**Benchtop liquid handling workstation for microplates**

**Who and why**
- Contract testing laboratories run plate assays all day, with many different operators. Hand pipetting is slow and uneven.
- They want a small pipetting robot that serves twelve wells at once and also fills whole plates from a bottle.

**What it must do**
- Work with 96- and 384-well plates, each position within 0.5 mm.
- Draw up to 100 µl a channel in one stroke; 10 µl within 3 %.
- Fill a 96-well plate with 150 µl a well from one draw on a 2 litre bottle.
- Change between pipetting and filling in mid-run, unattended.
- Hold a reservoir, a tip rack and two plates at once; the deck carries 2 kg.
- Cross all stations within 2 s.

**Must fit**
- ANSI/SLAS labware: 127.76 x 85.48 mm, plates 14.35 mm high, wells 9 mm apart.
- Racked 200 µl tips, 58 mm high. A row of twelve takes up to 120 N to seat and 100 N to strip.
- 24 V, 48 W adapter; 25-pin serial and parallel ports; 9-pin keypad port.

**Limits**
- Bench space 600 wide, 450 deep and 450 mm high, in any position. The bottle may stand outside it.
- At most 15 kg with empty bottle, so that one person can move it.

**Use and care**
- Indoor bench, with splashes of buffer, wiped with alcohol.
- The head must not sink when power fails.
- The liquid line is rated for 3 bar; a blocked outlet must not exceed that.
- The deck lifts out without tools. Worn seals are changed on site with hand tools.

**Volume and maker**
- 200 a year.
- An instrument builder with machining, sheet-metal, printing and electronics assembly, and suppliers for castings, mouldings, extrusions, gears, springs, rubber and finishes.

## Design

**What twelve tips ask of the machine**

The largest force isn't the weight of anything; it is the 120 N that seats a row of tips. It pushes down on the deck and up on the head. The row's middle hangs 160 mm in front of the plate that carries the cross rail, so that plate sees 120 N x 0.16 m = 19 N m.

I make the plate of 9.5 mm aluminium, 207 mm tall. Taken as a bar twisted between the two side plates, with the head in the middle, it turns 9600 N mm x 199 mm / (26,000 N/mm² x 59,000 mm⁴) = 0.0012 rad, or 0.2 mm at the nozzles. At 6 mm it would be four times that. The cross rail is a 24 mm wide profile with two blocks, because this moment twists it about its own length.

**One row of labware**

Twelve nozzles at 9 mm lie front to back, so each plate stands with its twelve wells that way. Two rows of stations would make the deck 256 mm deep, and it would have to travel another 128 mm to bring both under the nozzles. Starting in front of the head's rails, 88 mm from the back, that ends at 472 mm and breaks the depth limit. I use one row of four nests on a deck of 144 x 406 mm. The second nest also takes a plate lengthwise, for filling.

The head moves across and vertically; the deck moves front to back. A third axis on the head would lengthen the overhang. The deck's 115 mm of travel gives the 4.5 mm offsets of 384-well plates and brings the labware forward for loading.

The deck runs on a 12 mm rail at the right. At the left it only rests on a row of four ball bearings, so the two sides can't fight each other. Between its arms, 267 mm apart, two ribs carry the seating force. Counting only 16 x 10 mm of each, the stress is 8010 N mm / 533 mm³ = 15 N/mm² and the sag 0.26 mm. The right arm reaches past the last row of tips, so seating there can't tip the deck.

**Driving the axes**

Crossing the stations and the manifold's holder takes 420 mm of travel. A 5 mm screw would have to turn at 3000 rpm for 250 mm/s, where a stepper has little torque left. A belt would do, but its stiffness changes along the travel. I choose a module 0.7 rack with an 18-tooth pinion: 39.6 mm a turn, 380 rpm. The motor gives 0.25 N m x 0.9 / 6.3 mm = 36 N; I rate it at 35. The moving mass is about 4.4 kg, and 5 m/s² needs 22 N. A ball bearing close above the teeth supports the pinion; without it their force would bend the motor's shaft with a lever of 33 mm.

The deck has a 2 mm pitch belt on a 20-tooth pulley, also good for 35 N. Deck and payload, about 3.6 kg, need 18 N.

For the vertical axis a belt loses twice. The same pulley gives 35 N where I need 120, and the head's 27 N would turn it with 172 N mm against 15 of motor detent. A two-start 10 x 5 screw gives 2π x 0.25 N m x 0.5 / 5 mm = 157 N; I rate it at 150. At 50 % efficiency it hardly drives backwards, so the head stays up without a brake. Two long blocks on two rails are good for 72 N m. The nozzles stand 117 mm in front of the screw, so its full 150 N asks 18.

It has 85 mm of travel, 84 of them downward from Z = 0, and the tips set that height. At Z = 0 a fitted tip ends 10 mm above the racked ones. Filling a plate on the bare nest would need 90 mm downward, so plates stand on 20 mm holders and filling needs 70.

**Twelve pistons and their tips**

One crossbar drives twelve pistons. With 3 mm pistons, 17 mm of stroke displaces 120 µl, and a full motor step of 0.025 mm is 0.18 µl, 1.8 % of a 10 µl dose. A 4 mm piston would give 3.1 % and use up the tolerance alone.

If the nozzles were rigid, the highest tip would take most of the force. So each piston runs in its own steel syringe, which can float up 2 mm against a spring of 6 N, rising to 10 N: 12 x 10 = 120 N for the row. The same spring holds the piston's O-ring on its seat.

The last 6 mm of plunger stroke strip the tips. That takes 100 N plus 27 N of return springs, and leaves about 20 N of the screw's 150 for seal friction.

Each piston head has 0.15 mm of end play, so that the keeper never clamps it. That is about 1 µl of backlash, which the controller has to take up.

**Bulk liquid**

Filling eight wells takes 1.2 ml. A peristaltic pump with 3.2 mm tube and three rollers on a 30 mm circle pulses every 0.25 ml, a fifth of that dose. I use a syringe pump: 20 mm bore and 60 mm stroke give 18.8 ml, against 14.4 for a plate. Two check valves replace a driven valve. The driver limits the motor to 85 N at the screw's expected 35 % efficiency, so a blocked line stops it at 85 / 314 mm² = 2.7 bar.

The manifold has eight steel tubes. It can't stay on the head while the rack's right-hand rows are picked up, because it would come down on tips standing to their left. It hangs in keyholes on four pins, held by a solenoid's pin, and the head sets it down on a holder at the left end. That place is the axis's rubber stop, so an overrun never reaches the holder.

**Making 200 a year**

Moulds and castings make little sense here; a cast frame would still need its rail faces milled. Plates and blocks are milled from 6061 and anodised. The paired rails of head and plunger lie against milled lands, which set them parallel, and dowels place the main joints. Inside corners get cutter radii. Covers are 1.5 mm 5052, laser-cut, folded and powder-coated. That sheet holds only three M3 threads, so the housing gets clinch nuts. Syringes and pistons are turned 303. The pump's barrel and plunger are turned PP; the manifold body is milled PVC. Motors, rails, bearings, belt, valves and sensors are bought.

A 20-way ribbon rolls along the housing to the carriage, and a 10-way one goes on to the head. The delivery tube hangs from a sprung wire hook.

Assembly starts with the main plate, its rail and rack, then the side plates, pump and deck carriage. Carriage and head follow, then main board, housing and holder. The manifold and deck go on next, the pump's hoses and valves and the bottle last. Syringes, pistons and crossbar form a cartridge: after the head cover, six screws free it, and dowels put it back in place.

**Check against the brief**

The hood, relief valve, coiled tube and locating springs called for below aren't in the model that follows yet. All four hold up its release.

- Position within 0.5 mm: missed at worst by plates on holders. The holder can shift 0.3 mm in its nest, the plate 0.2 on the holder and the deck 0.1 on its pin: 0.6 together, before any error of the axes. Springs that push each of them to one side must be added, and the rest tested. A full step across is 0.2 mm. There are no encoders, so a lost step shows only at the next homing.
- 100 µl a channel: met, 120. 10 µl within 3 %: to be tested.
- Plate from one draw, 2 litre bottle: met, 18.8 ml.
- Unattended change: provided for; repeatability to be tested. A plate filled lengthwise must be turned by hand before the twelve nozzles can serve it; whether a run needs that has to be asked of the buyer.
- Labware: met, four standard nests. Deck load of 2 kg: met, since 20 N is far below the 120 N case.
- Crossing in 2 s: met, 1.7 s.
- Seating and stripping: met on drive force, 150 N against 120 and 127. Seal friction is to be tested, and so is the life of the motors' own bearings, which take this thrust.
- Depth and height: open until the hood is drawn. Without it they are 381 mm, with the deck forward, and 390 mm.
- Width: missed by the delivery tube, and open for the rest. The machine is about 545 mm over valves and sockets, to which the hood and the plugs at both ends add; their sizes have to be worked out. The tube's loop stands some 150 mm out at the left, and further when the head parks. That keeps it off the plates, but the tube must run close to the housing and take up its slack in a coiled length, all within the 55 mm left of the 600. The coil's pull on the manifold and its sag over the plates have to be tested.
- Mass: 13.6 kg without the hood, and open until the hood's own is known.
- Supply: met by budget, 43 W of 48 with two motors running; the controller must keep a third from starting.
- Ports: met.
- Head holds without power: met. Even if its weight added no friction in the thread, its 27 N would turn the screw with only 21 N mm, against 25 of motor detent and preloaded nut.
- 3 bar: missed for a blocked outlet. The only guards are the current limit and, on long strokes, the driver's sensing of the load, which reports a blockage to the controller. The limit gives 2.7 at a stall, but a screw with less friction pushes harder: at 40 % efficiency 2π x 0.1 N m x 0.4 / 2.5 mm = 101 N, or 3.2 bar. A relief valve must be added at the pump's outlet, led back to the bottle, that keeps the line below 3 bar at the full flow of 4.7 ml/s and stays shut while filling, at up to 1 bar. Which valve does so, and how its branch and return line run, has to be worked out. The pressure at a stall is to be tested, and so is whether the hoses, which have no clamps, hold 3 bar.
- Deck without tools, seals with hand tools: met.
- Splashes and alcohol: to be tested. Screws and rails run open. A pinion of blackened steel would rust before them, and one of 303 could gall on the 303 rack, so it is of Nitronic 60, a stainless steel that resists galling on other stainless grades.
- 200 a year: met without moulds.

The power rocker is the only stop switch on the machine, and it cuts everything. The head's 150 N, up to 220 at its peak, can crush a hand on the open deck, so protection of the hands is missed: the machine must get a clear hood with a switch that cuts the motors' supply when it is opened. Whether it fits the bench space and the 1.4 kg left has to be worked out.

design.py (build123d, millimetres) builds the pieces and their assembly, and ends with product, the parts list, where each made piece names the folder of its shop programs. Its other words: bodies: what moves as one, the first standing still; joins: how the copies of a body hold; joints: a tree, each at 0 in the pose drawn; stops: copies that meet at the end of a range; couples: gears, screws, belts and cables; followers: pushed along until they touch; springs: their two ends; cables: drawn only; order: each copy with the way it comes from, and how far; show: about six seconds of the product at work; beside: lies by the product; carries: the load of its use; yearly: how many are made in a year; spec: the ratings, loads, sizes and flows of such a product; drives: what moves each axis; tools: tool points with their payload; unit: two parts of one bought reducer or screw. Part 1 of 4:

FILE: design.py
"""Benchtop microplate pipetting robot with a 12-channel head, a bulk manifold and a syringe pump.

+x is the robot's front, +y its right, z up. 
Plates, blocks and covers are drawn on the frame's datum, under the housing's rear left corner;
turned, repeated and bought pieces on their own axes."""

import math
from dataclasses import dataclass

from build123d import *


X, Y, Z = Vector(1, 0, 0), Vector(0, 1, 0), Vector(0, 0, 1)
CUT = Mode.SUBTRACT

# ---------------------------------------------------------------- standards
PITCH = {2.5: 0.45, 3: 0.5, 4: 0.7, 5: 0.8, 6: 1}
TAP_DRILL = {2.5: 2.05, 3: 2.5, 4: 3.3, 5: 4.2, 6: 5}
CLEARANCE = {2.5: 2.9, 3: 3.4, 4: 4.5, 5: 5.5}
COUNTERBORE = {2.5: 5, 3: 6, 4: 8, 5: 9.5}
CAP_HEAD = {2.5: (4.5, 2), 3: (5.5, 2.5), 4: (7, 3), 5: (8.5, 4)}  # ISO 4762: diameter, key
DOME_HEAD = {("Pan", 3): (5.6, 2.4), ("Pan", 4): (8, 3.1), ("Slotted", 4): (8, 2.4), ("Button", 3): (5.7, 1.65), ("Button", 4): (7.6, 2.2)}
FLAT_HEAD = 2.24  # ISO 10642: head diameter over thread diameter
WASHER = {3: (3.2, 7, 0.5), 4: (4.3, 9, 0.8)}  # ISO 7089: bore, outside, thickness
WASHER_T, SMALL_WASHER_T = WASHER[4][2], WASHER[3][2]
CLINCH_HOLE, STANDOFF_D = 4.2, 7.1
BUSH_D, LEAD_SLOT, BUSH_SLIT = 5, 3.6, 0.3  # a lead with its plug on is laid in from the plate's edge, and its split bush follows
SHEET, BEND_R = 1.5, 1.5
BEND = SHEET + BEND_R  # from a wall's outside to where its neighbour's flat begins
RELIEF, CORNER_GAP, LEAD_IN = 1.5, 0.5, 0.4
MOTOR_W, MOTOR_HOLES, MOTOR_PILOT, MOTOR_L, SHORT_MOTOR_L = 42.3, 31, 22, 40, 34  # NEMA 17
PILOT_HOLE, PILOT_FIT = MOTOR_PILOT + 0.2, MOTOR_PILOT + 0.02  # free, and bored to locate the motor
MOTOR_SHAFT, REAR_SHAFT = 5, 6
SCREW_D, LEAD, PUMP_LEAD, SCREW_PITCH = 10, 5, 2.5, 2.5
NUT_D, NUT_L, NUT_FLANGE, NUT_HOLES = 14, 14, 4, 22
Z_NUT_HOLES, Z_NUT_L, Z_NUT_SPIGOT = 32, 10, (12, 2.5)
SENSOR_HOLES, SENSOR_FLANGE, SENSOR_H, FORK_L, SENSOR_W = 19, 2.5, 10.8, 12.3, 6.4
FLAG_HOLES, FLAG_BLADE, FLAG_T = 9, 12.5, 1
BUFFER = 8  # diameter and height of the rubber at an end stop
SPACER_H, BOARD_T, PLUG_H = 5, 1.6, 8
WELL_PITCH, LABWARE = 9, (85.48, 127.76)  # ANSI/SLAS 1 and 4
D_SUB = {25: (47.04, 38.4), 9: (24.99, 16.3)}  # D-sub: screw spacing, shell length


@dataclass(frozen=True)
class Guide:
    """A miniature profile rail and its block, to catalogue sizes."""
    rail_w: float
    rail_h: float
    pitch: float
    screw: float
    seat: float
    height: float
    block_w: float
    block_l: float
    across: float
    along: float
    tap: float


MGW12C = Guide(24, 8.5, 40, 4, 4, 14, 40, 46.1, 28, 15, 3.6)
MGN12C = Guide(12, 8, 25, 3, 3.5, 13, 27, 34.7, 20, 15, 3.5)
MGN12H = Guide(12, 8, 25, 3, 3.5, 13, 27, 45.4, 20, 20, 3.5)
MGN9C = Guide(9, 6.5, 20, 3, 3, 10, 20, 28.9, 15, 10, 3)
LAND_H, LIP_H = 1.5, 2  # the shoulders that rails and blocks are pushed against

X_RANGE, Y_RANGE, Z_RANGE, PLUNGER_RANGE, PUMP_STROKE = (-53, 367), (-8, 107), (-84, 1), (-24, 1), 60
STRIP_STROKE, FLOAT, LATCH_STROKE = 6, 2, 8

# ---------------------------------------------------------------- frame and housing
WIDTH, PLATE_T, FOOT_H = 525, 9.5, 12
HOUSING_X, HOUSING_Z = (SHEET, 49.5), (21, 250)
HOUSING_FLANGE, REAR_LIP_Z, FRONT_LIP_Z, END_FLANGE_TOP = 16, 235, 219, 207
MAIN_X = (HOUSING_X[1], HOUSING_X[1] + PLATE_T)
MAIN_Y, MAIN_Z, LEDGE = (2, WIDTH - 2), (24, 231), (55, 217)
REAR_FEET_Y, LEG_W, FRONT_FEET_X = (45, 467), 24, 293
LEFT_Y, LEFT_END, LEFT_TOP = (82, 82 + PLATE_T), 317, 101
RIGHT_Y, RIGHT_END, RIGHT_TOP = (490, 490 + PLATE_T), 332, 74
TIE_X, TIE_Z = (262, 282), (14, 26)
CABLE_HOLES, CABLE_HOLE_D = ((50, 60), (415, 45)), 12
PORT_X, PORT_Z, POWER_Z, KEYPAD_X = (13.7, 31.7), 68.5, 128.5, 25  # keypad socket
RIBBON_X, RIBBON_PITCH, RIBBON_WAYS, RIBBON_SLOT, RIBBON_Z = 19.5, 1.27, 20, (24, 286), 303
RIBBON_W, RIBBON_T, GROMMET_SLOT = RIBBON_PITCH * RIBBON_WAYS, 1.2, (32, 8)  # the slot passes the ribbon's plug
VENTS_Y, VENTS_Z = [130 + 12 * k for k in range(13)], (62, 200)
MAIN_BOARD, MAIN_BOARD_AT = (200, 130), (200, 120)
MAIN_BOARD_HOLES = [(u, v) for u in (-95, 0, 95) for v in (-60, 60)]
MAIN_PLUGS = {"power": (88, 45), "serial": (90, -42), "parallel": (90, -3), "keypad": (-90, -25), "ribbon": (-66, 56),
              "Y motor": (-72, -56), "Y sensor": (-84, -56), "pump motor": (66, -56), "pump sensor": (78, -56)}
SIDE_DOWELS = [(MAIN_X[0] + 1.5, sum(LEFT_Y) / 2, 59), (MAIN_X[0] + 1.5, sum(RIGHT_Y) / 2, 49)]
DOWEL_D, DOWEL_L, DOWEL_PRESS, DOWEL_SLIP = 4, 16, 3.98, 4.02
PIN_D, PIN_L, PIN_IN, PIN_PRESS, PIN_SLIP = 3, 10, 6, 2.98, 3.02  # the small dowels of motor plates, crossbar and deck arms

# ---------------------------------------------------------------- X axis
X_RAIL_Y, X_RAIL_Z, X_BLOCKS_Y = (7, WIDTH - 2), 210, (85, 131.5)
STRIP_X, STRIP_Y, STRIP_Z = (50, 72.5), (6, 490), (MAIN_Z[1], MAIN_Z[1] + 5)
STRIP_LIP, RACK_REBATE = (2.5, 1.5), 1
MODULE, TEETH, BACKLASH = 0.7, 18, 0.05
RACK_X, RACK_Z = (63.5, STRIP_X[1]), (STRIP_Z[1] - RACK_REBATE, STRIP_Z[1] - RACK_REBATE + 12)
RACK_LINE = RACK_X[0] + MODULE
PINION_X, PINION_Z = RACK_LINE - MODULE * TEETH / 2, STRIP_Z[1] + 1
PINION_FACE, PINION_COLLAR, PINION_HUB, PINION_L, SET_SCREW_Z = 10, 10.8, 9.9, 30, 24
BEARING, BEARING_Z, PINION_JOURNAL, BEARING_SEAT = (10, 19, 5), 252, 10.01, 18.99  # bearing 6800 takes the tooth force off the motor's shaft
SLEEVE_Z, SLEEVE_D, SLEEVE_SPIGOT, SLEEVE_LIP, SLEEVE_BORE, KEY_HOLE = (251, 272.5), 24, PILOT_FIT + 0.03, 17, 19.3, 4
X_STOP = (118, 183)
X_FLAG_X, X_FLAG_Y, X_FLAG_TOP = 51, (7, 24), 262  # upright blade
CARRIAGE_X = (MAIN_X[1] + MGW12C.height, MAIN_X[1] + MGW12C.height + 6.5)
CARRIAGE_COVER = ((0, 141), (62, 132), (268, 319))
TOP_X, TOP_Y, TOP_Z = (4, 139), (CARRIAGE_COVER[1][0] + SHEET, CARRIAGE_COVER[1][1] - SHEET), (267, 275)
GUSSET_Y = (65, 71)
FLEX_SLOT, FLEX_WAYS, FLEX_Y, FLEX_CLIP_X, FLEX_CLIP_H = ((58, 67), (88, 112)), 10, 104.5, (40, 50), 2.2
FLEX_Z = TOP_Z[1] + MOTOR_L + FLEX_CLIP_H / 2
RIBBON_PLATE = ((CARRIAGE_COVER[0][0], 2 * RIBBON_X), (TOP_Z[0], RIBBON_Z + 8))
TOP_PINS = [(sum(CARRIAGE_X) / 2, y, TOP_Z[0]) for y in (91.5, 108.5)]
JUNCTION_BOARD, JUNCTION_AT, JUNCTION_HOLES = (33, 65), (RIBBON_X, 97), [(11.5, -27.5), (11.5, 15.5)]
JUNCTION_PLUGS = {"ribbon": (0, 26), "head": (-9, 5), "X motor": (4, 3), "Z motor": (4, -12), "X sensor": (-10, -14), "Z sensor": (-10, -25)}

# ---------------------------------------------------------------- Z axis
Z_AXIS, Z_SCREW_END, Z_SHAFT_TOP = (102, 100), 173, 333
Z_RAILS_Y, Z_BLOCK_BOTTOM, Z_LANDS = (Z_AXIS[1], 131.5), 220, ((140, 190), (232, 262))
SLIDE_X, SLIDE_Y, SLIDE_Z = (CARRIAGE_X[1] + MGN12H.height, 112), (79, 146), (222, 258)
Z_BLOCK_Z = Z_BLOCK_BOTTOM + MGN12H.block_l / 2
Z_RAIL_Z = (Z_BLOCK_BOTTOM + Z_RANGE[0], TOP_Z[0] - 1)
# The buffer gives 1.2 under the drive's 220 N. Over blocks and nut the top plate is relieved, so that it can give 3
OVERRUN, RELIEF_X, RELIEF_Y, COVER_RELIEF_X = 3, (81.5, 122), 79.5, (80, 95)
TONGUE_END, TONGUE_Y, BAR_SCREWS_Z, Z_FLAG = 140, 116, (226.5, Z_BLOCK_Z), (130.5, 257)

# ---------------------------------------------------------------- head
HEAD_X, ROW_Y, CHANNELS = 219, 130, 12
CHANNELS_X = [HEAD_X + WELL_PITCH * (k - (CHANNELS - 1) / 2) for k in range(CHANNELS)]
BAR_X, BAR_Y, BAR_Z, EAR = (SLIDE_X[1], 299), (96, 106), (219, 253), (141, 261)
UPRIGHT_Y, UPRIGHT_HALF, WINDOW_HALF, PAD_HALF = (114, 120), 48, 18, 62
RAILS_X, P_RAIL_Z, P_BLOCK_BOTTOM = (HEAD_X - 34.5, HEAD_X + 34.5), (254, 315), 280
P_BLOCK_Z = P_BLOCK_BOTTOM + MGN12C.block_l / 2
HEAD_PLATE_Z = (P_BLOCK_BOTTOM + MGN12C.block_l + PLUNGER_RANGE[1], P_BLOCK_BOTTOM + MGN12C.block_l + PLUNGER_RANGE[1] + 8)
HEAD_COVER = ((158, 254.5), (74, 146), (295, 370))
HEAD_PLATE_X, HEAD_PLATE_Y = (160, 252.5), (HEAD_COVER[1][0] + SHEET, HEAD_COVER[1][1] - SHEET)
HEAD_PINS = [(x, sum(UPRIGHT_Y) / 2, HEAD_PLATE_Z[0]) for x in (180, 249.5)]
P_LAND_W, P_LAND_Z, YOKE_LIP = 4, (258, 312), 3
P_AXIS, P_SCREW_END, P_SHAFT_TOP = (HEAD_X, 104), 254, 383
YOKE_Y, YOKE_Z, BOSS_HALF, P_FLAG_Z = (93, UPRIGHT_Y[0] - MGN12C.height), (285, 311), 16, 306.5
CROSSBAR_X, CROSSBAR_Y, CROSSBAR_Z = (147, 299), (ROW_Y - 9, ROW_Y + 9), (281, 304.5)
YOKE_PINS = [(HEAD_X + d, CROSSBAR_Y[0], 289.5) for d in (-12, 12)]  # they level the crossbar
POSTS_X, ADJUSTER_L = (HEAD_X - 65.5, HEAD_X + 65.5), 45
BLOCK_X, BLOCK_Y, BLOCK_Z, BLOCK_END_TOP = (HEAD_X - 73, HEAD_X + 73), (UPRIGHT_Y[1], 141), (211, 248), 245
BLOCK_SCREWS, BLOCK_SCREWS_Z, BLOCK_DOWEL_IN = 115, 232, 5
BLOCK_DOWELS = [(HEAD_X + side * BLOCK_SCREWS / 2, UPRIGHT_Y[0], BLOCK_SCREWS_Z) for side in (-1, 1)]
RETAINER_HALF, RETAINER_T, STRIPPER_T, SLOT_FLOOR, SLOT_W = 58, 2, 3, 236, 8.4
NOZZLE_Z, NOZZLE_TIP_D, NOZZLE_D, NOZZLE_TAPER, NOZZLE_L = 197, 4.2, 5.2, 8.5, 14.5  # cone for 200 microlitre tips
SYRINGE_D, COLLAR_D, COLLAR_H, SYRINGE_BORE, AIR_BORE = 6.5, 8, 3.5, 3.2, 1.5
SYRINGE_L = SLOT_FLOOR + COLLAR_H - NOZZLE_Z
SEAL_D, SEAL_H, TIP_GROOVE_Z, TIP_GROOVE_W, TIP_GROOVE_D, SEAL_MOUTH = 4.6, 2, 5.3, 1.4, 3.3, 5.2
SEAL_CORD, SEAL_FLOOR = 1, NOZZLE_Z + SYRINGE_L - SEAL_H  # the bored seat squeezes the cord by 20 %
GLAND_FLANGE, GLAND_D, GLAND_BORE, GLAND_GAP = 1, 4.8, 3.1, 0.2
GLAND_Z, GLAND_NOSE, GLAND_NOSE_D = NOZZLE_Z + SYRINGE_L + GLAND_GAP, SEAL_H - SEAL_CORD + GLAND_GAP, SEAL_D - 0.1
GLAND_L = BLOCK_Z[1] - FLOAT - GLAND_Z
FLOAT_SPRING = dict(wire=0.6, outer=6.4, active_coils=3, free_length=10.5, fitted_length=BLOCK_Z[1] - GLAND_Z - GLAND_FLANGE)
PISTON_D, PISTON_L, PISTON_HEAD, NECK_D, NECK_L = 3, 49, 2, 2, SHEET + 0.4  # 17 mm of stroke give 120 microlitres
PISTON_PLAY = 0.15  # over each head, so that the keeper never clamps it; the controller takes it up as backlash
POST_TOP, POST_FLOOR, POST_HEAD, POST_HEAD_D, POST_STEP_D, POST_BORE = 243.5, 220, 5, 7.8, 5.8, 5
POST_L, POST_D, POST_SLOT = POST_TOP - BLOCK_Z[0], POST_BORE - 0.06, (1.2, 1.5)
STRIP_SPRING = dict(wire=0.7, outer=7.6, active_coils=6, free_length=25, fitted_length=POST_TOP - POST_HEAD - POST_FLOOR)
HEAD_BOARD, HEAD_BOARD_AT, HEAD_BOARD_HOLES = (35, 36), (178, 125), [(-13, -13.5), (13, 13.5)]
HEAD_PLUGS = {"ribbon": (-11, 4.5), "motor": (2, 9), "sensor": (2, -11), "latch": (12, -12)}
LATCH, LATCH_Z, LATCH_D, LATCH_SCREWS_X = (239.5, 84.5), (254, 290), 15, (238, 246)
LATCH_POST_X, LATCH_POST_Y = (233.5, 251.5), (83.5, 91.5)
TENON_X, TENON_H, TENON_R, TENON_PLAY = (240.5, 251), 2, 2.2, 0.04  # the post's tenon in the head plate
LATCH_LUG_HOLE, LATCH_SLOT = 4.3, 2

# ---------------------------------------------------------------- manifold and its holder
MANIFOLD_X, MANIFOLD_Y, MANIFOLD_W, MANIFOLD_Z = (178, 274), 85, 20, (203, 218)
GALLERY_Z, GALLERY_D, INLET_X, INLET_D, INLET_THREAD = 208.5, 4.2, 263.5, 6, 8
TUBE_D, TUBE_BORE, TUBE_L, TUBE_HOLE = 1.2, 0.8, 9.5, 1.25
TUBES_X = [HEAD_X + WELL_PITCH * (k - 3.5) for k in range(8)]
CARRIER_X, CARRIER_Z = (118.5, 291), (MANIFOLD_Z[1], 223)
HOOKS = [(x, z) for x in (159, 276) for z in (237, 249)]  # raised to keep the keyholes off the bend
HOOK_HEAD, HOOK_NECK, HOOK_SHANK, HOOK_GAP, HOOK_END, HOOK_L, HOOK_CHAMFER = 5.5, 3.6, 3, SHEET + 0.3, 4, 5, 0.7
KEYHOLE_D, KEYHOLE_W, HOOK_LIFT, TAB_TOP, LATCH_NOSE, LATCH_NOTCH = 7, 4, 4.5, 248, 4, LATCH_D + 5
ARM_Y, ARM_Z, ARM_END, ARM_NOTCH = (6, 12), (136, 183), 284.5, 156
ARM_BLOCK = ((MAIN_X[1], 112), (ARM_Y[1], 31), (135, 182))
SEATS_X, SPARE_SEAT_X, SEAT_T, SEAT_HALF, SEAT_TONGUE = (121, 277), 147.5, 4, 7.5, (6, 38)  # the tongue passes beside the manifold's body
SEAT_PIN, SEAT_PIN_D, SEAT_PIN_L, SEAT_PIN_CONE = (SEAT_HALF - SEAT_TONGUE[0] / 2, 28), 2.5, 12, 2  # pins set under the sockets
SOCKET_D, SOCKET_L, SOCKET_THREAD, SOCKET_STUD, SOCKET_NECK, SOCKET_RELIEF, SOCKET_HOLE, SOCKET_DEPTH = 8, 10, 3, 5, 2.3, 1, 2.7, 8.2
SOCKETS_X = [x + SEAT_PIN[0] for x in SEATS_X]
SOCKETS = [(x, MANIFOLD_Y + d, CARRIER_Z[0]) for d in (5, -5) for x in SOCKETS_X]  # the far two take the pins; the near two are feet
# The manifold is parked with the carriage at its left stop, so an overrun ends on rubber and not on the bracket.
PARK_X, PARK_Z = sum(ARM_Y) / 2 + SEAT_PIN[1] - SOCKETS[0][1], ARM_Z[1] + SEAT_T + SOCKET_L - CARRIER_Z[0]
TROUGH_X, TROUGH_Y, TROUGH_Z, BASIN_X, DRAIN = (132, 272), (ARM_Y[1], 50), (130, 161), (144, 257), (251, 22)  # the drain takes the user's waste hose
HANGER_X, HANGER_Z, HANGER_D, HANGER_FOOT, HANGER_R = 129.2, (158, 386.5), 1, 10, 3
ARCH_R, HOOK_R, HOOK_RUN, HANGER_LEG, HANGER_TIP, CURL_END = 2.5, 1.5, 7.5, 0.5, 1.5, 0.5
HOOK_Z, TUBE_SLEEVE = HANGER_Z[1] - HANGER_LEG - HOOK_R, (5.5, 7.5, 7)  # the sleeve is stretched over wire and tube, which are 5.8 together
HANGER_Y, HANGER_GROOVE = ARM_Y[0] + HANGER_D / 2, HANGER_D + 0.2  # the wire's coat stands proud of the groove, for the washers to squeeze

# ---------------------------------------------------------------- Y axis and deck
Y_RAIL_X, Y_RAIL_Z = (112, 302), 54.5
Y_BLOCK_X = Y_RAIL_X[0] - Y_RANGE[0] + MGN12H.block_l / 2
SADDLE_X, SADDLE_Y, SADDLE_Z = (120, 198), (RIGHT_Y[0] - MGN12H.height - 6, RIGHT_Y[0] - MGN12H.height), (28, 72)
PULLEY_TEETH, PULLEY_R, BELT_W, BELT_Z = 20, 6.11, 6, 68.75
BELT_PITCH, BELT_BACK, BELT_TOOTH, BELT_SQUEEZE = 2, 0.63, (1.3, 0.8), 0.1
BELT_R = PULLEY_R + BELT_BACK
PULLEY_Y, PULLEY_X, IDLER_X = SADDLE_Y[0] - BELT_R, 82, 319
BRACKET_T, Y_MOTOR_Z, CLAMP_X, CLAMP_T, Y_FLAG_X = 2, 53, (180, 198), 4, 135
IDLER_BLOCK = ((IDLER_X - 11, IDLER_X + 11), (PULLEY_Y - 7, RIGHT_Y[0]), (48, 63))
IDLER_SHELF, IDLER_KEY_Z, IDLER_KEY, IDLER_TRAVEL, IDLER_STUD = IDLER_BLOCK[2][1], sum(IDLER_BLOCK[2]) / 2, (10, 2), 4, 8.5
JACK_LUG, JACK_PIN = (8, 9, 10.5), (Y_RAIL_X[1], RIGHT_Y[0], BELT_Z)  # the jack screw bears on a dowel at the belt's height
Y_COVER = ((60, 331), (452, 503), (64, RIGHT_TOP + SHEET))
ROLLER_BAR = ((99, 319), (LEFT_Y[0] - 8, LEFT_Y[0]), (88, 102))
ROLLERS_X, ROLLER_Z, ROLLER = [sum(ROLLER_BAR[0]) / 2 + d for d in (-103, -37.5, 37.5, 103)], sum(ROLLER_BAR[2]) / 2, (4, 13, 5)  # bearing 624
AXLE_HEAD, AXLE_FLANGE, AXLE_FLATS, AXLE_THREAD, AXLE_NECK, CLIP_D, CLIP_T = (9, 5), (12.4, 3), 11, 6, 4.7, 3.2, 0.6
ROLLER_Y = LEFT_Y[1] + 1
# The deck is lifted off its two pins by hand. Its one row of nests passes in front of the Z rails
DECK_X, DECK_W, DECK_Y, DECK_Z = 169, 144, (105, 511), (82.5, 89)
# Four stations with twelve wells along the nozzle row. The second also takes a plate with eight along it, for the manifold.
# The tip rack, the tallest, stands last, where the manifold and its tube never follow the nozzles over it.
STATIONS, NEST_FLOOR = (158, 267, 376, 464), 87
RESERVOIR_Y, FILL_Y, PLATE_Y, TIPS_Y = STATIONS
WINDOWS = [(RESERVOIR_Y, 108, 76), (FILL_Y, 76, 118), (PLATE_Y - 10, 108, 54), (TIPS_Y, 108, 76)]
NEST_PLAY, NEST_R, NEST_LEAD_IN = 0.6, 1.6, 0.5  # ANSI/SLAS 1 allows 0.5 on the sides, and corners from R1.6
RIB_W, RIB_Y, RIB_BOTTOM = 16, (133, 394), 77
DECK_ARM_Z, DECK_BUSH_D, DECK_BUSH_H = (DECK_Z[0] - 6, DECK_Z[0]), 8, 7
DECK_PINS = [(151, y, DECK_Z[0]) for y in (108.5, 406)]  # the right one stands inside the third station's plate holder
LEFT_ARM_X, LEFT_ARM_END, RIGHT_ARM_Y = (DECK_X - DECK_W / 2, 267), 131, (398, 502)  # the arms lie under all nests but the span between them
BEAM_X, BEAM_Y = (DECK_X - 8, DECK_X + 8), (104, 448)
LEFT_ARM_PINS, RIGHT_ARM_PINS = [[(DECK_X, y, DECK_ARM_Z[0]) for y in ys] for ys in ((107.5, 128), (406, 430))]
LEFT_WEB_Y, RIGHT_ARM_STEP = (BEAM_Y[0] - 3, BEAM_Y[0]), (RIGHT_Y[0] - 0.5, 2)  # the step passes over the Y cover's screws
HOLDER_H, HOLDER_WALL, HOLDER_RIM, SKIRT = 20, 6, 1.5, 1.2
PLATE_H, TIP_RACK_H, TIP_TOP, TIP_SEAT, TIP_REACH = 14.35, 48, 58, NOZZLE_TAPER, 42  # 200 microlitre tips

# ---------------------------------------------------------------- pump, under its cover
PUMP_COVER = ((112, 317), (0, LEFT_Y[0]), (22, 77))
PUMP_BASE = ((114, 314), (3, LEFT_Y[0]), (23, 29))
BARREL_X, BARREL_Y, PUMP_Z, BARREL_D, PUMP_BORE, BARREL_FLOOR, PORT_OFFSET, PORT_THREAD = (104, 184), 26, 51, 30, 20, 13, 8.5, 10
CLAMP_SEAT_X, CLAMP_SEAT_D, CLAMP_HALF, CLAMP_GAP = (116, 128), 27, 23, 0.2  # the screws close the gap, which sets the squeeze
PUMP_SCREW_Y, PUMP_SCREW_END, PUMP_MOUNT_X, PUMP_RAIL_Y = 58, 177, (274, 280), 39.5
PUMP_RAIL_X = (BARREL_X[1] + 0.5, PUMP_MOUNT_X[0])
PUMP_BLOCK_X = PUMP_MOUNT_X[0] - PUMP_STROKE - MGN9C.block_l / 2
PUSHER_X, PUSHER_Y, PUSHER_Z, PUMP_FLAG_X = (185, 191.5), (16, 74), (PUMP_BASE[2][1] + MGN9C.height, 62), 206.5
PLUNGER_L, PLUNGER_D, PLUNGER_HEAD, ROD_D = PUSHER_X[0] - BARREL_X[0] - BARREL_FLOOR, PUMP_BORE - 0.5, 10, 14  # the head stays free where the clamp narrows the bore
PLUNGER_GROOVE_D, PLUNGER_GROOVE_W, PLUNGER_GROOVE_Z = 16.7, 2.7, 3
MOUTH_D, MOUTH_ANGLE, MOUTH_EDGE_R, MOUTH_BLEND_R = 21.5, 18, 0.3, 2  # ISO 3601-2 lead-in for the seal, which is 20.7 across on the plunger
PUSHER_LEDGE = 5.5
COVER_POST, COVER_SPARE = (196, 11), (196, 59)  # the far standoff carries nothing: the screw runs under it
HOSE_STRAIGHT, HOSE_R, HOSE_TURN, HOSE_END, BARB_HEX, VALVE_L = 10, 16, 63, 7, 3, 18

# ---------------------------------------------------------------- bottle
BOTTLE_AT, BOTTLE_D, BOTTLE_NECK, CAP_Z, CAP_D = (-73, 58), 124, 89, (198, 211), 93  # 89-400 neck
BOTTLE_PANEL, BOTTLE_SEAM = (17, 156), (0.4, 0.2)


# ---------------------------------------------------------------- screwed joints
# Set screws, axles, studs and the screws of all that moves go in with medium thread-locking compound, but for those in plastics.
@dataclass(frozen=True)
class Fixing:
    """Screws of one size: their seats, the way their heads look, and the grip before the thread begins."""
    head: str
    d: float
    length: float
    grip: float
    way: Vector
    seats: list
    washer: bool = False

    @property
    def name(self):
        return f"{self.head} screw M{self.d:g}x{self.length:g}"

    @property
    def mouths(self):
        return [Vector(seat) - self.way * self.grip for seat in self.seats]

    @property
    def depth(self):
        return self.length - self.grip + 1.5 * PITCH[self.d]


def pair(middle, spacing):
    return middle - spacing / 2, middle + spacing / 2


def square(u, v, du, dv):
    return [(a, b) for a in pair(u, du) for b in pair(v, dv)]


def rail_holes(guide, span):
    count = int((span[1] - span[0] - 8) // guide.pitch) + 1
    return [sum(span) / 2 + guide.pitch * (k - (count - 1) / 2) for k in range(count)]


def motor_holes(u, v):
    return square(u, v, MOTOR_HOLES, MOTOR_HOLES)


END_Y = (10, WIDTH - 10)
X_RAIL_FIX = Fixing("Cap", 4, 10, MGW12C.seat, X, [(MAIN_X[1] + MGW12C.seat, y, X_RAIL_Z) for y in rail_holes(MGW12C, X_RAIL_Y)])
X_RAIL_REST_FIX = Fixing("Cap", 3, 6, 0, X, [(MAIN_X[1], y, X_RAIL_Z - (MGW12C.rail_w + CAP_HEAD[3][0]) / 2) for y in (20, WIDTH - 20)])  # the rail lies on their heads
SPARE_FIX = Fixing("Cap", 3, 8, 0, -Y, [(297, RIGHT_Y[0], 26)])  # it closes a spare tapped hole
LEFT_FIX = Fixing("Cap", 5, 16, 4, -X, [(MAIN_X[1] - 4, sum(LEFT_Y) / 2, z) for z in (34, 84)])
RIGHT_FIX = Fixing("Cap", 5, 16, 4, -X, [(MAIN_X[1] - 4, sum(RIGHT_Y) / 2, z) for z in (34, 62)])
TIE_LEFT_FIX = Fixing("Cap", 4, 16, 5, -Y, [(x, LEFT_Y[1] - 5, sum(TIE_Z) / 2) for x in pair(sum(TIE_X) / 2, 10)])
TIE_RIGHT_FIX = Fixing("Cap", 4, 16, 5, Y, [(x, RIGHT_Y[0] + 5, sum(TIE_Z) / 2) for x in pair(sum(TIE_X) / 2, 10)])
STRIP_FIX = Fixing("Cap", 3, 8, 2, Z, [(sum(MAIN_X) / 2, y, STRIP_Z[0] + 2) for y in range(75, 476, 100)])
RACK_FIX = Fixing("Cap", 2.5, 12, 8.5, Z, [(RACK_X[1] - 3.7, y, RACK_Z[0] + 8.5) for y in range(38, 479, 88)])
RACK_END_FIX = Fixing("Pan", 3, 6, 0, -Y, [(RACK_X[1] - 3.7, STRIP_Y[0], sum(RACK_Z) / 2)])
X_FLAG_FIX = Fixing("Cap", 2.5, 6, SHEET, Z, [(X_FLAG_X + 8.5, y, STRIP_Z[1] + SHEET) for y in pair(sum(X_FLAG_Y) / 2, FLAG_HOLES)])
HOUSING_FIX = Fixing("Cap", 3, 14, PLATE_T, X, [(MAIN_X[1], y, z) for y in END_Y for z in (40, 112, 190)] + [(MAIN_X[1], y, 226) for y in (WIDTH / 2 - 100, WIDTH / 2, WIDTH / 2 + 100)])
PANEL_FIX = Fixing("Pan", 3, 6, SHEET, -X, [(0, y, z) for y in END_Y for z in (43, 187)] + [(0, y, REAR_LIP_Z + 6) for y in pair(WIDTH / 2, 170)])
WALL_STUDS = [(0, y, REAR_LIP_Z + 6) for y in END_Y]
MAIN_BOARD_FIX = Fixing("Pan", 3, 5, BOARD_T, -X, [(MAIN_X[0] - SPACER_H - BOARD_T, MAIN_BOARD_AT[0] - u, MAIN_BOARD_AT[1] + v) for u, v in MAIN_BOARD_HOLES])

X_BLOCK_FIX = Fixing("Cap", 3, 6, 3, X, [(CARRIAGE_X[0] + 3, y, z) for c in X_BLOCKS_Y for y, z in square(c, X_RAIL_Z, MGW12C.along, MGW12C.across)])
Z_RAIL_FIX = Fixing("Cap", 3, 8, MGN12H.seat, X, [(CARRIAGE_X[1] + MGN12H.seat, y, z) for y in Z_RAILS_Y for z in rail_holes(MGN12H, Z_RAIL_Z)])
GUSSET_FIX = Fixing("Cap", 3, 12, 6.5, -X, [(CARRIAGE_X[0], sum(GUSSET_Y) / 2, z) for z in (252, 261)])
TOP_FIX = Fixing("Cap", 3, 10, 4.5, Z, [(sum(CARRIAGE_X) / 2, y, TOP_Z[0] + 4.5) for y in (75.2, 125.5)])
TOP_GUSSET_FIX = Fixing("Cap", 3, 10, 4.5, Z, [(x, sum(GUSSET_Y) / 2, TOP_Z[0] + 4.5) for x in (93, 101)])
TOP_MOTORS_FIX = Fixing("Cap", 3, 6, 2.5, -Z, [(x, y, TOP_Z[1] - 2.5) for c in (PINION_X, Z_AXIS[0]) for x, y in motor_holes(c, Z_AXIS[1])])
X_SENSOR, Z_SENSOR = (X_FLAG_X + SHEET / 2, 68, TOP_Z[0]), (Z_FLAG[0], BAR_Y[0] - FLAG_T / 2, TOP_Z[1] + SENSOR_FLANGE)
X_SENSOR_FIX = Fixing("Cap", 3, 8, SENSOR_FLANGE, -Z, [(x, X_SENSOR[1], TOP_Z[0] - SENSOR_FLANGE) for x in pair(X_SENSOR[0], SENSOR_HOLES)])
Z_SENSOR_FIX = Fixing("Cap", 3, 8, SENSOR_FLANGE, Z, [(Z_SENSOR[0], y, Z_SENSOR[2]) for y in pair(Z_SENSOR[1], SENSOR_HOLES)])
JUNCTION_FIX = Fixing("Pan", 3, 5, BOARD_T, Z, [(JUNCTION_AT[0] + u, JUNCTION_AT[1] + v, TOP_Z[1] + SPACER_H + BOARD_T) for u, v in JUNCTION_HOLES])
COVER_GRIP = SHEET + WASHER_T
CARRIAGE_NEAR_FIX = Fixing("Pan", 4, 8, COVER_GRIP, -Y, [(x, TOP_Y[0] - COVER_GRIP, sum(TOP_Z) / 2) for x in (84.5, 134)], True)
CARRIAGE_FAR_FIX = Fixing("Pan", 4, 8, COVER_GRIP, Y, [(x, TOP_Y[1] + COVER_GRIP, sum(TOP_Z) / 2) for x in (66, 134)], True)
RIBBON_PLATE_FIX = Fixing("Pan", 3, 6, SHEET, Y, [(x, TOP_Y[1] + SHEET, sum(TOP_Z) / 2) for x in pair(RIBBON_X, 16)])

Z_BLOCK_FIX = Fixing("Cap", 3, 8, 5, X, [(SLIDE_X[0] + 5, y, z) for c in Z_RAILS_Y for y, z in square(c, Z_BLOCK_Z, MGN12H.across, MGN12H.along)])
Z_NUT_FIX = Fixing("Cap", 3, 8, NUT_FLANGE, Z, [(Z_AXIS[0], y, SLIDE_Z[1] + NUT_FLANGE) for y in pair(Z_AXIS[1], Z_NUT_HOLES)])
BAR_NEAR_FIX = Fixing("Cap", 4, 16, 10, -Y, [(117, BAR_Y[0], z) for z in BAR_SCREWS_Z])
BAR_FAR_FIX = Fixing("Cap", 4, 16, 10, Y, [(134, TONGUE_Y, z) for z in BAR_SCREWS_Z])
Z_FLAG_FIX = Fixing("Cap", 2.5, 6, FLAG_T, -Y, [(x, BAR_Y[0] - FLAG_T, Z_FLAG[1]) for x in pair(Z_FLAG[0], FLAG_HOLES)])
UPRIGHT_FIX = Fixing("Cap", 3, 10, 2.8, Y, [(x, UPRIGHT_Y[0] + 2.8, BLOCK_SCREWS_Z) for x in pair(HEAD_X, 60)])
HEAD_FIX = Fixing("Cap", 4, 35, BLOCK_Y[1] - UPRIGHT_Y[0], Y, [(x, BLOCK_Y[1], z) for x, z in square(HEAD_X, BLOCK_SCREWS_Z, BLOCK_SCREWS, 14)])
RETAINER_FIX = Fixing("Cap", 2.5, 8, RETAINER_T, Z, [(HEAD_X + d, y, BLOCK_Z[1] + RETAINER_T) for d in (-45, 0, 45) for y in pair(ROW_Y, 14)])
STRIPPER_FIX = Fixing("Button", 3, 8, STRIPPER_T, -Z, [(x, ROW_Y, BLOCK_Z[0] - STRIPPER_T) for x in POSTS_X])
P_RAIL_FIX = Fixing("Cap", 3, 8, MGN12C.seat, -Y, [(x, UPRIGHT_Y[0] - MGN12C.seat, z) for x in RAILS_X for z in rail_holes(MGN12C, P_RAIL_Z)])
P_BLOCK_FIX = Fixing("Cap", 3, 8, 5, -Y, [(x, YOKE_Y[1] - 5, z) for c in RAILS_X for x, z in square(c, P_BLOCK_Z, MGN12C.across, MGN12C.along)])
P_NUT_FIX = Fixing("Cap", 3, 10, NUT_FLANGE, -Z, [(x, P_AXIS[1], YOKE_Z[0] - NUT_FLANGE) for x in pair(HEAD_X, NUT_HOLES)])
P_FLAG_FIX = Fixing("Cap", 2.5, 6, FLAG_T, -Y, [(x, YOKE_Y[0] - FLAG_T, P_FLAG_Z) for x in pair(RAILS_X[0], FLAG_HOLES)])
CROSSBAR_FIX = Fixing("Cap", 4, 25, 18, Y, [(x, CROSSBAR_Y[1], 297) for x in pair(HEAD_X, 20)])
KEEPER_FIX = Fixing("Cap", 2.5, 6, SHEET, -Z, [(HEAD_X + d, ROW_Y + 5, CROSSBAR_Z[0] - SHEET) for d in (-54, -18, 18, 54)])
ADJUSTERS = Fixing("Cap", 4, ADJUSTER_L, 14, Z, [(x, ROW_Y, POST_TOP - PLUNGER_RANGE[0] - STRIP_STROKE + ADJUSTER_L) for x in POSTS_X])
HEAD_PLATE_FIX = Fixing("Cap", 3, 10, 4.5, Z, [(x, sum(UPRIGHT_Y) / 2, HEAD_PLATE_Z[0] + 4.5) for x in (174.5, *pair(HEAD_X, 50))])
P_MOTOR_FIX = Fixing("Cap", 3, 8, 4.5, -Z, [(x, y, HEAD_PLATE_Z[1] - 4.5) for x, y in motor_holes(*P_AXIS)])
P_SENSOR = (RAILS_X[0], YOKE_Y[0] - FLAG_T / 2, HEAD_PLATE_Z[1] + SENSOR_FLANGE)
P_SENSOR_FIX = Fixing("Cap", 3, 8, SENSOR_FLANGE, Z, [(P_SENSOR[0], y, P_SENSOR[2]) for y in pair(P_SENSOR[1], SENSOR_HOLES)])
LATCH_POST_FIX = Fixing("Cap", 4, 16, 8 - TENON_H, Z, [(LATCH_SCREWS_X[1], sum(LATCH_POST_Y) / 2, HEAD_PLATE_Z[1])])
LATCH_FIX = Fixing("Cap", 4, 10, 3, -Y, [(x, LATCH_POST_Y[0] - 3, LATCH_Z[1] + 5) for x in LATCH_SCREWS_X])
HEAD_BOARD_FIX = Fixing("Pan", 3, 5, BOARD_T, Z, [(HEAD_BOARD_AT[0] + u, HEAD_BOARD_AT[1] + v, HEAD_PLATE_Z[1] + SPACER_H + BOARD_T) for u, v in HEAD_BOARD_HOLES])
HEAD_NEAR_FIX = Fixing("Pan", 4, 8, COVER_GRIP, -Y, [(x, HEAD_PLATE_Y[0] - COVER_GRIP, sum(HEAD_PLATE_Z) / 2) for x in (207, 238)], True)
HEAD_FAR_FIX = Fixing("Pan", 4, 8, COVER_GRIP, Y, [(x, HEAD_PLATE_Y[1] + COVER_GRIP, sum(HEAD_PLATE_Z) / 2) for x in (207, 238)], True)
MANIFOLD_FIX = Fixing("Pan", 3, 14, 5 + SHEET + SMALL_WASHER_T, Z, [(HEAD_X + d, MANIFOLD_Y - 5.5, CARRIER_Z[1] + SHEET + SMALL_WASHER_T) for d in (-33, 0, 33)], True)  # beside the gallery

ARM_BLOCK_FIX = Fixing("Cap", 4, 16, 5, -X, [(MAIN_X[1] - 5, sum(ARM_BLOCK[1]) / 2, z) for z in (150, 176)])
ARM_FIX = Fixing("Cap", 4, 16, 6 + WASHER_T, -Y, [(x, ARM_Y[0] - WASHER_T, z) for x, z in ((64.5, 165), (104.5, 165), (84.5, 141))], True)
SEAT_SCREWS = pair(0, 7.4)
SEAT_FIX = Fixing("Cap", 3, 10, SEAT_T + SMALL_WASHER_T, Z, [(x + d, sum(ARM_Y) / 2, ARM_Z[1] + SEAT_T + SMALL_WASHER_T) for x in SEATS_X for d in SEAT_SCREWS], True)
TROUGH_FIX = Fixing("Button", 3, 12, 6, -Y, [(x, ARM_Y[0], 149) for x in (138, 264.5)])
HANGER_FIX = Fixing("Slotted", 4, 6, WASHER_T, -Y, [(HANGER_X + d, ARM_Y[0] - WASHER_T, z) for d, z in ((3.3, 177), (-3.3, 167))], True)

ROLLER_BAR_FIX = Fixing("Cap", 4, 16, 8, -Y, [(sum(ROLLER_BAR[0]) / 2 + d, ROLLER_BAR[1][0], ROLLER_Z) for d in (-70, 0, 70)])
Y_RAIL_FIX = Fixing("Cap", 3, 10, MGN12H.seat, -Y, [(x, RIGHT_Y[0] - MGN12H.seat, Y_RAIL_Z) for x in rail_holes(MGN12H, Y_RAIL_X)])
Y_BLOCK_FIX = Fixing("Cap", 3, 6, 3, -Y, [(x, SADDLE_Y[1] - 3, z) for x, z in square(Y_BLOCK_X, Y_RAIL_Z, MGN12H.along, MGN12H.across)])
Y_MOTOR_FIX = Fixing("Cap", 3, 6, BRACKET_T, Z, [(x, y, Y_MOTOR_Z + BRACKET_T) for x, y in motor_holes(PULLEY_X, PULLEY_Y)])
Y_BRACKET_FIX = Fixing("Cap", 4, 10, BRACKET_T, -Y, [(x, RIGHT_Y[0] - BRACKET_T, 67) for x in pair(PULLEY_X + 1, 28)])
IDLER_FIX = Fixing("Cap", 4, 16, WASHER_T + PLATE_T - IDLER_KEY[1] + 0.2, Y, [(x, RIGHT_Y[1] + WASHER_T, IDLER_KEY_Z) for x in pair(IDLER_X, 12)], True)
JACK_FIX = Fixing("Cap", 4, 16, 4, X, [(JACK_PIN[0] + DOWEL_D / 2 + 16, RIGHT_Y[0] - JACK_LUG[1] / 2, BELT_Z)])
Y_SENSOR = (Y_FLAG_X + Y_RANGE[0], RIGHT_Y[0], SADDLE_Z[0] - FLAG_T / 2)
Y_SENSOR_FIX = Fixing("Cap", 3, 8, SENSOR_FLANGE, -Y, [(Y_SENSOR[0], RIGHT_Y[0] - SENSOR_FLANGE, z) for z in pair(Y_SENSOR[2], SENSOR_HOLES)])
Y_FLAG_FIX = Fixing("Cap", 2.5, 6, FLAG_T, -Z, [(x, sum(SADDLE_Y) / 2, SADDLE_Z[0] - FLAG_T) for x in pair(Y_FLAG_X, FLAG_HOLES)])
BEAM_FIX = Fixing("Flat", 4, 16, 6, Y, [(DECK_X, SADDLE_Y[1], z) for z in (45.5, 56.5)])
CLAMP_JAW = SADDLE_Y[0] - BELT_BACK + BELT_SQUEEZE
CLAMP_Y = (SADDLE_Y[0] - CLAMP_T, CLAMP_JAW)
CLAMP_FIX = Fixing("Cap", 3, 8, SADDLE_Y[0] - CLAMP_Y[0], -Y, [(x, CLAMP_Y[0], 60.5) for x in pair(sum(CLAMP_X) / 2, 9)])
LEFT_ARM_FIX = Fixing("Cap", 3, 8, 2.8, Z, [(DECK_X, y, DECK_ARM_Z[0] + 2.8) for y in (114, 121.5)])
RIGHT_ARM_FIX = Fixing("Cap", 3, 8, 2.8, Z, [(DECK_X, y, DECK_ARM_Z[0] + 2.8) for y in (420, 440)])
LEFT_PIN_FIX, RIGHT_PIN_FIX = [Fixing("Cap", 3, 12, DECK_BUSH_H, Z, [(x, y, z + DECK_BUSH_H)]) for x, y, z in DECK_PINS]
Y_COVER_FIX = Fixing("Button", 4, 8, SHEET, Z, [(x, sum(RIGHT_Y) / 2, Y_COVER[2][1]) for x in (88, 164, 240, 316)])
GUIDE_FIX = Fixing("Cap", 2.5, 4, SHEET, -Y, [(x, Y_COVER[1][0], 68) for x in (143, 181, 219)])

PUMP_BASE_FIX = Fixing("Cap", 3, 16, PLATE_T, Y, [(x, LEFT_Y[1], sum(PUMP_BASE[2]) / 2) for x in (130, 188, 246, 304)])
PUMP_RAIL_FIX = Fixing("Cap", 3, 8, MGN9C.seat, Z, [(x, PUMP_RAIL_Y, PUMP_BASE[2][1] + MGN9C.seat) for x in rail_holes(MGN9C, PUMP_RAIL_X)])
PUMP_SADDLE_FIX = Fixing("Flat", 3, 12, 6, -Z, [(sum(CLAMP_SEAT_X) / 2, y, PUMP_BASE[2][0]) for y in pair(BARREL_Y, 30)])
PUMP_CAP_FIX = Fixing("Cap", 3, 16, 10, Z, [(sum(CLAMP_SEAT_X) / 2, y, PUMP_Z - CLAMP_GAP / 2 + 10) for y in pair(BARREL_Y, 36)])
PUMP_MOUNT_FIX = Fixing("Flat", 3, 12, 6, -Z, [(sum(PUMP_MOUNT_X) / 2, y, PUMP_BASE[2][0]) for y in pair(PUMP_SCREW_Y, 16)])
PUMP_MOTOR_FIX = Fixing("Cap", 3, 6, 2.5, -X, [(PUMP_MOUNT_X[1] - 2.5, y, z) for y, z in motor_holes(PUMP_SCREW_Y, PUMP_Z)])
PUMP_BLOCK_FIX = Fixing("Cap", 3, 8, PUSHER_LEDGE, Z, [(x, y, PUSHER_Z[0] + PUSHER_LEDGE) for x, y in square(PUMP_BLOCK_X, PUMP_RAIL_Y, MGN9C.along, MGN9C.across)])
PUMP_NUT_FIX = Fixing("Cap", 3, 10, NUT_FLANGE, -X, [(PUSHER_X[0] - NUT_FLANGE, y, PUMP_Z) for y in pair(PUMP_SCREW_Y, NUT_HOLES)])
PLUNGER_FIX = Fixing("Cap", 4, 16, 6.5, X, [(PUSHER_X[1], BARREL_Y, PUMP_Z)])
PUMP_FLAG_FIX = Fixing("Cap", 2.5, 6, FLAG_T, -Y, [(x, PUSHER_Y[0] - FLAG_T, 44.7) for x in pair(PUMP_FLAG_X, FLAG_HOLES)])
PUMP_SENSOR = (PUMP_FLAG_X, PUSHER_Y[0] - FLAG_T / 2, PUMP_BASE[2][1])

PUMP_SENSOR_FIX = Fixing("Cap", 3, 12, SENSOR_FLANGE + 6, Z, [(PUMP_FLAG_X, y, PUMP_SENSOR[2] + SENSOR_FLANGE) for y in pair(PUMP_SENSOR[1], SENSOR_HOLES)])
PUMP_COVER_FIX = Fixing("Cap", 3, 8, SHEET, -Y, [(x, LEFT_Y[0] - SHEET, 83.5) for x in (121, 294)])
COVER_POST_FIX = Fixing("Cap", 4, 12, 6, -Z, [(*COVER_POST, PUMP_BASE[2][0])])

FIXINGS = [f for f in list(globals().values()) if isinstance(f, Fixing)]

# Dowels in rubber sleeves end the travels, and a buffer meets the Z slide from above
X_ENDS = [(MAIN_X[1], X_STOP[0] + end + side * (BUFFER + DOWEL_D) / 2, X_STOP[1]) for end, side in zip(X_RANGE, (-1, 1))]
Y_ENDS = [(Y_BLOCK_X + end + side * (BUFFER + MGN12H.block_l) / 2, RIGHT_Y[0], Y_RAIL_Z - 10.5) for end, side in zip(Y_RANGE, (-1, 1))]
Z_END, Z_BUFFER = (CARRIAGE_X[1], Z_RAILS_Y[0] + 10.5, Z_RAIL_Z[0] - BUFFER / 2), (127, 111, TOP_Z[0])
REAR_FEET = [(sum(MAIN_X) / 2, y, FOOT_H) for y in REAR_FEET_Y]
FRONT_FEET = [(FRONT_FEET_X, sum(side) / 2, FOOT_H) for side in (LEFT_Y, RIGHT_Y)]


# ---------------------------------------------------------------- features, for use inside BuildPart
def on(point, way=Z, x_dir=None):
    """A place at a point, with its z along a way."""
    return Location(Plane(origin=Vector(point), x_dir=x_dir or (Y if abs(way.X) > 0.9 else X), z_dir=way))


def block(xs, ys, zs, mode=Mode.ADD):
    with Locations((xs[0], ys[0], zs[0])):
        Box(xs[1] - xs[0], ys[1] - ys[0], zs[1] - zs[0], align=Align.MIN, mode=mode)


def prism(axis, span, corners, mode=Mode.ADD):
    """An outline of corners (u, v) or (u, v, radius), extruded along x (y, z), y (x, z) or z (x, y)."""
    plane = {"x": Plane.YZ.offset(span[0]), "y": Plane.XZ.offset(-span[1]), "z": Plane.XY.offset(span[0])}[axis]
    with BuildSketch(plane) as sketch:
        Polygon(*[c[:2] for c in corners], align=None)
        for radius in {c[2] for c in corners if len(c) > 2 and c[2]}:
            spots = [Vector(c[:2]) for c in corners if c[2:] == (radius,)]
            fillet([v for v in sketch.vertices() if any((Vector(v) - s).length < 1e-4 for s in spots)], radius)
    extrude(sketch.sketch, span[1] - span[0], dir=plane.z_dir, mode=mode)


def oblong(us, vs, radius=0):
    return [(us[0], vs[0], radius), (us[1], vs[0], radius), (us[1], vs[1], radius), (us[0], vs[1], radius)]


def rods(points, way, d, length, mode=Mode.ADD):
    with Locations(*[on(p, way) for p in points]):
        Cylinder(d / 2, length, align=(Align.CENTER, Align.CENTER, Align.MIN), mode=mode)


def cones(points, way, d, end_d, length, mode=Mode.ADD):
    with Locations(*[on(p, way) for p in points]):
        Cone(d / 2, end_d / 2, length, align=(Align.CENTER, Align.CENTER, Align.MIN), mode=mode)


def hexagon(across_flats, span, mode=Mode.ADD):
    radius = across_flats / math.sqrt(3)
    prism("z", span, [(radius * math.cos(k * math.pi / 3), radius * math.sin(k * math.pi / 3)) for k in range(6)], mode)


def turned(profile, mode=Mode.ADD):
    """An outline of (diameter, z) or (diameter, z, radius), revolved about z."""
    with BuildSketch(Plane.XZ) as sketch:
        Polygon(*[(p[0] / 2, p[1]) for p in profile], align=None)
        for p in profile:
            if len(p) > 2:
                fillet(sketch.vertices().sort_by_distance((p[0] / 2, p[1], 0))[0], p[2])
    revolve(sketch.sketch, Axis.Z, mode=mode)


def bored(points, way, d, depth):
    rods(points, way, d, depth, CUT)


def seated(points, way, d, depth):
    """Bores that take a pin, pilot or nut, each with its lead-in."""
    bored(points, way, d, depth)
    lead_in(points, way, d)


def lead_in(points, way, d):
    cones(points, way, d + 2 * LEAD_IN, d, LEAD_IN, CUT)


def doweled(points, way, d, depth):
    """Blind reamed holes, each with its lead-in."""
    drilled(points, way, d, depth)
    lead_in(points, way, d)


def slotted(point, way, along, width, travel, depth):
    with BuildSketch(Plane(origin=Vector(point), x_dir=along, z_dir=way)) as sketch:
        SlotCenterToCenter(travel, width)
    extrude(sketch.sketch, depth, mode=CUT)


def drilled(points, way, d, depth):
    """Blind holes that end in a drill's point of 140 degrees."""
    bored(points, way, d, depth)
    cones([Vector(p) + way * depth for p in points], way, d, 0, d / 2 * math.tan(math.radians(20)), CUT)


def threaded(points, way, d, depth):
    bored(points, way, d, depth)
    drilled(points, way, TAP_DRILL[d], depth + 2 * PITCH[d])


def tapped(*fixings, through=0):
    for fix in fixings:
        if through:
            bored(fix.mouths, -fix.way, fix.d, through)
        else:
            threaded(fix.mouths, -fix.way, fix.d, fix.depth)


def cleared(*fixings, sunk=0):
    """Clearance holes, countersunk for flat heads, or counterbored so far above the seat."""
    for fix in fixings:
        bored(fix.seats, -fix.way, CLEARANCE[fix.d], fix.grip)
        if fix.head == "Flat":
            cones(fix.seats, -fix.way, FLAT_HEAD * fix.d, fix.d, (FLAT_HEAD - 1) * fix.d / 2, CUT)
        if sunk:
            bored(fix.seats, fix.way, COUNTERBORE[fix.d], sunk)


def spacer_feet(fix):
    return [mouth - fix.way * SPACER_H for mouth in fix.mouths]


def bend(corner, along, length, out_a, out_b, t=SHEET):
    """A right-angle bend of inside radius t. corner: where its two outer faces, which look along out_a and out_b, would meet."""
    centre = Vector(corner) - (out_a + out_b) * 2 * t
    with BuildSketch(Plane(origin=centre, x_dir=out_a, z_dir=out_a.cross(out_b))) as sketch:
        Circle(2 * t)
        Circle(t, mode=CUT)
        Rectangle(2 * t, 2 * t, align=Align.MIN, mode=Mode.INTERSECT)
    extrude(sketch.sketch, length, dir=along)


def lead_slot(at, edge, zs):
    """A bush's hole, open to the plate's near edge."""
    bored([(*at, zs[0])], Z, BUSH_D, zs[1] - zs[0])
    block(pair(at[0], LEAD_SLOT), (edge, at[1]), zs, CUT)


def sensor_window(at, zs):
    prism("z", zs, oblong(pair(at[0], SENSOR_W + 1.6), pair(at[1], FORK_L + 1.2), 1.6), CUT)


# ---------------------------------------------------------------- frame
def make_main_plate():
    (y0, y1), (z0, z1) = MAIN_Y, MAIN_Z
    legs = [c for a, b in (pair(y, LEG_W) for y in REAR_FEET_Y) for c in ((a, z0, 6), (a, FOOT_H, 2), (b, FOOT_H, 2), (b, z0, 6))]
    with BuildPart() as plate:
        prism("x", MAIN_X, [(y0, z0), *legs, (y1, z0), (y1, z1), (LEDGE[0], z1), (*LEDGE, 6), (y0, LEDGE[1])])
        bored([(MAIN_X[0], y, z) for y, z in CABLE_HOLES], X, CABLE_HOLE_D, PLATE_T)
        seated([(MAIN_X[1], y, z) for _, y, z in SIDE_DOWELS] + X_ENDS, -X, DOWEL_PRESS, PLATE_T)
        cleared(LEFT_FIX, RIGHT_FIX, ARM_BLOCK_FIX, sunk=6)
        cleared(HOUSING_FIX)
        tapped(X_RAIL_FIX, X_RAIL_REST_FIX, through=PLATE_T)
        tapped(STRIP_FIX)
        bored(spacer_feet(MAIN_BOARD_FIX), X, 3, PLATE_T)
        threaded(REAR_FEET, Z, 4, 9)
    return plate.part


def make_left_side():
    with BuildPart() as plate:
        prism("y", LEFT_Y, [(MAIN_X[1], FOOT_H), (LEFT_END, FOOT_H, 2), (LEFT_END, LEFT_TOP, 2), (MAIN_X[1], LEFT_TOP)])
        bored([(x, LEFT_Y[0], ROLLER_Z) for x in ROLLERS_X], Y, 7, PLATE_T)
        cleared(TIE_LEFT_FIX, sunk=5)
        cleared(PUMP_BASE_FIX)
        tapped(ROLLER_BAR_FIX, PUMP_COVER_FIX, through=PLATE_T)
        tapped(LEFT_FIX)
        doweled([(MAIN_X[1], *SIDE_DOWELS[0][1:])], X, DOWEL_SLIP, 10)
        threaded(FRONT_FEET[:1], Z, 4, 9)
    return plate.part


def make_right_side():
    """A keyway guides the idler's bracket, whose screws slide in its floor."""
    (wide, deep), start = IDLER_KEY, Y_RAIL_X[1]
    low, high = pair(IDLER_KEY_Z, wide)
    with BuildPart() as plate:
        prism("y", RIGHT_Y, [(MAIN_X[1], FOOT_H), (RIGHT_END, FOOT_H, 2), (RIGHT_END, RIGHT_TOP), (MAIN_X[1], RIGHT_TOP)])
        cleared(TIE_RIGHT_FIX, sunk=5)
        prism("y", (RIGHT_Y[0], RIGHT_Y[0] + deep), [(start, low, 3.2), (RIGHT_END, low), (RIGHT_END, high), (start, high, 3.2)], CUT)
        for seat in IDLER_FIX.seats:
            slotted(seat, -Y, X, CLEARANCE[4], IDLER_TRAVEL, IDLER_FIX.grip)
        tapped(Y_RAIL_FIX, Y_BRACKET_FIX, Y_SENSOR_FIX, SPARE_FIX, through=PLATE_T)
        seated([*Y_ENDS, JACK_PIN], Y, DOWEL_PRESS, PLATE_T)
        tapped(RIGHT_FIX, Y_COVER_FIX)
        doweled([(MAIN_X[1], *SIDE_DOWELS[1][1:])], X, DOWEL_SLIP, 10)
        threaded(FRONT_FEET[1:], Z, 4, 9)
    return plate.part


def make_tie_bar():
    with BuildPart() as bar:
        block(TIE_X, (LEFT_Y[1], RIGHT_Y[0]), TIE_Z)
        tapped(TIE_LEFT_FIX, TIE_RIGHT_FIX)
    return bar.part


def d_sub_cutout(x, y, pins):
    spacing, shell = D_SUB[pins]
    prism("y", (y, y + SHEET), oblong(pair(x, 10), pair(PORT_Z, shell + 2.2), 2), CUT)
    bored([(x, y, z) for z in pair(PORT_Z, spacing)], Y, 3.1, SHEET)


def make_housing():
    """Top and both ends in one piece, flanged inward for the main plate and the rear panel."""
    (x0, x1), (z0, z1) = HOUSING_X, HOUSING_Z
    rear, front, top = x0 + BEND, x1 - BEND, z1 - BEND
    lip = (BEND + RELIEF, WIDTH - BEND - RELIEF)
    ear = END_FLANGE_TOP + RELIEF
    with BuildPart() as housing:
        block((rear, front), (BEND, WIDTH - BEND), (z1 - SHEET, z1))
        for x, inner, out, low in ((x0, x0, -X, REAR_LIP_Z), (x1, x1 - SHEET, X, FRONT_LIP_Z)):
            bend((x, lip[0], z1), Y, lip[1] - lip[0], Z, out)
            prism("x", (inner, inner + SHEET), [(lip[0], top), (lip[0], low, 2), (lip[1], low, 2), (lip[1], top)])
        for y, out in ((0, -Y), (WIDTH, Y)):
            bend((rear, y, z1), X, front - rear, Z, out)
            prism("y", sorted((y, y - out.Y * SHEET)), [
                (rear, z0), (front, z0), (front, END_FLANGE_TOP), (front - 1, END_FLANGE_TOP), (front - 1, ear), (x1, ear),
                (x1, top - 2), (front, top - 2), (front, top), (rear, top)])
            ys = sorted((y - out.Y * BEND, y - out.Y * HOUSING_FLANGE))
            for x, inner, side, high in ((x0, x0, -X, REAR_LIP_Z - RELIEF), (x1, x1 - SHEET, X, END_FLANGE_TOP)):
                bend((x, y, z0), Z, high - z0, out, side)
                block((inner, inner + SHEET), ys, (z0, high))
        bored(HOUSING_FIX.mouths, -X, CLINCH_HOLE, SHEET)
        bored(PANEL_FIX.mouths + [Vector(p) + X * SHEET for p in WALL_STUDS], X, CLINCH_HOLE, SHEET)
        for x in PORT_X:
            d_sub_cutout(x, 0, 25)
        d_sub_cutout(KEYPAD_X, WIDTH - SHEET, 9)
        bored([(PORT_X[0], 0, POWER_Z)], Y, 8.2, SHEET)
        block(pair(PORT_X[1], 12.9), (0, SHEET), pair(POWER_Z, 19.2), CUT)
        prism("z", (z1 - SHEET, z1), oblong(*map(pair, RIBBON_SLOT, GROMMET_SLOT), 1), CUT)
    return housing.part
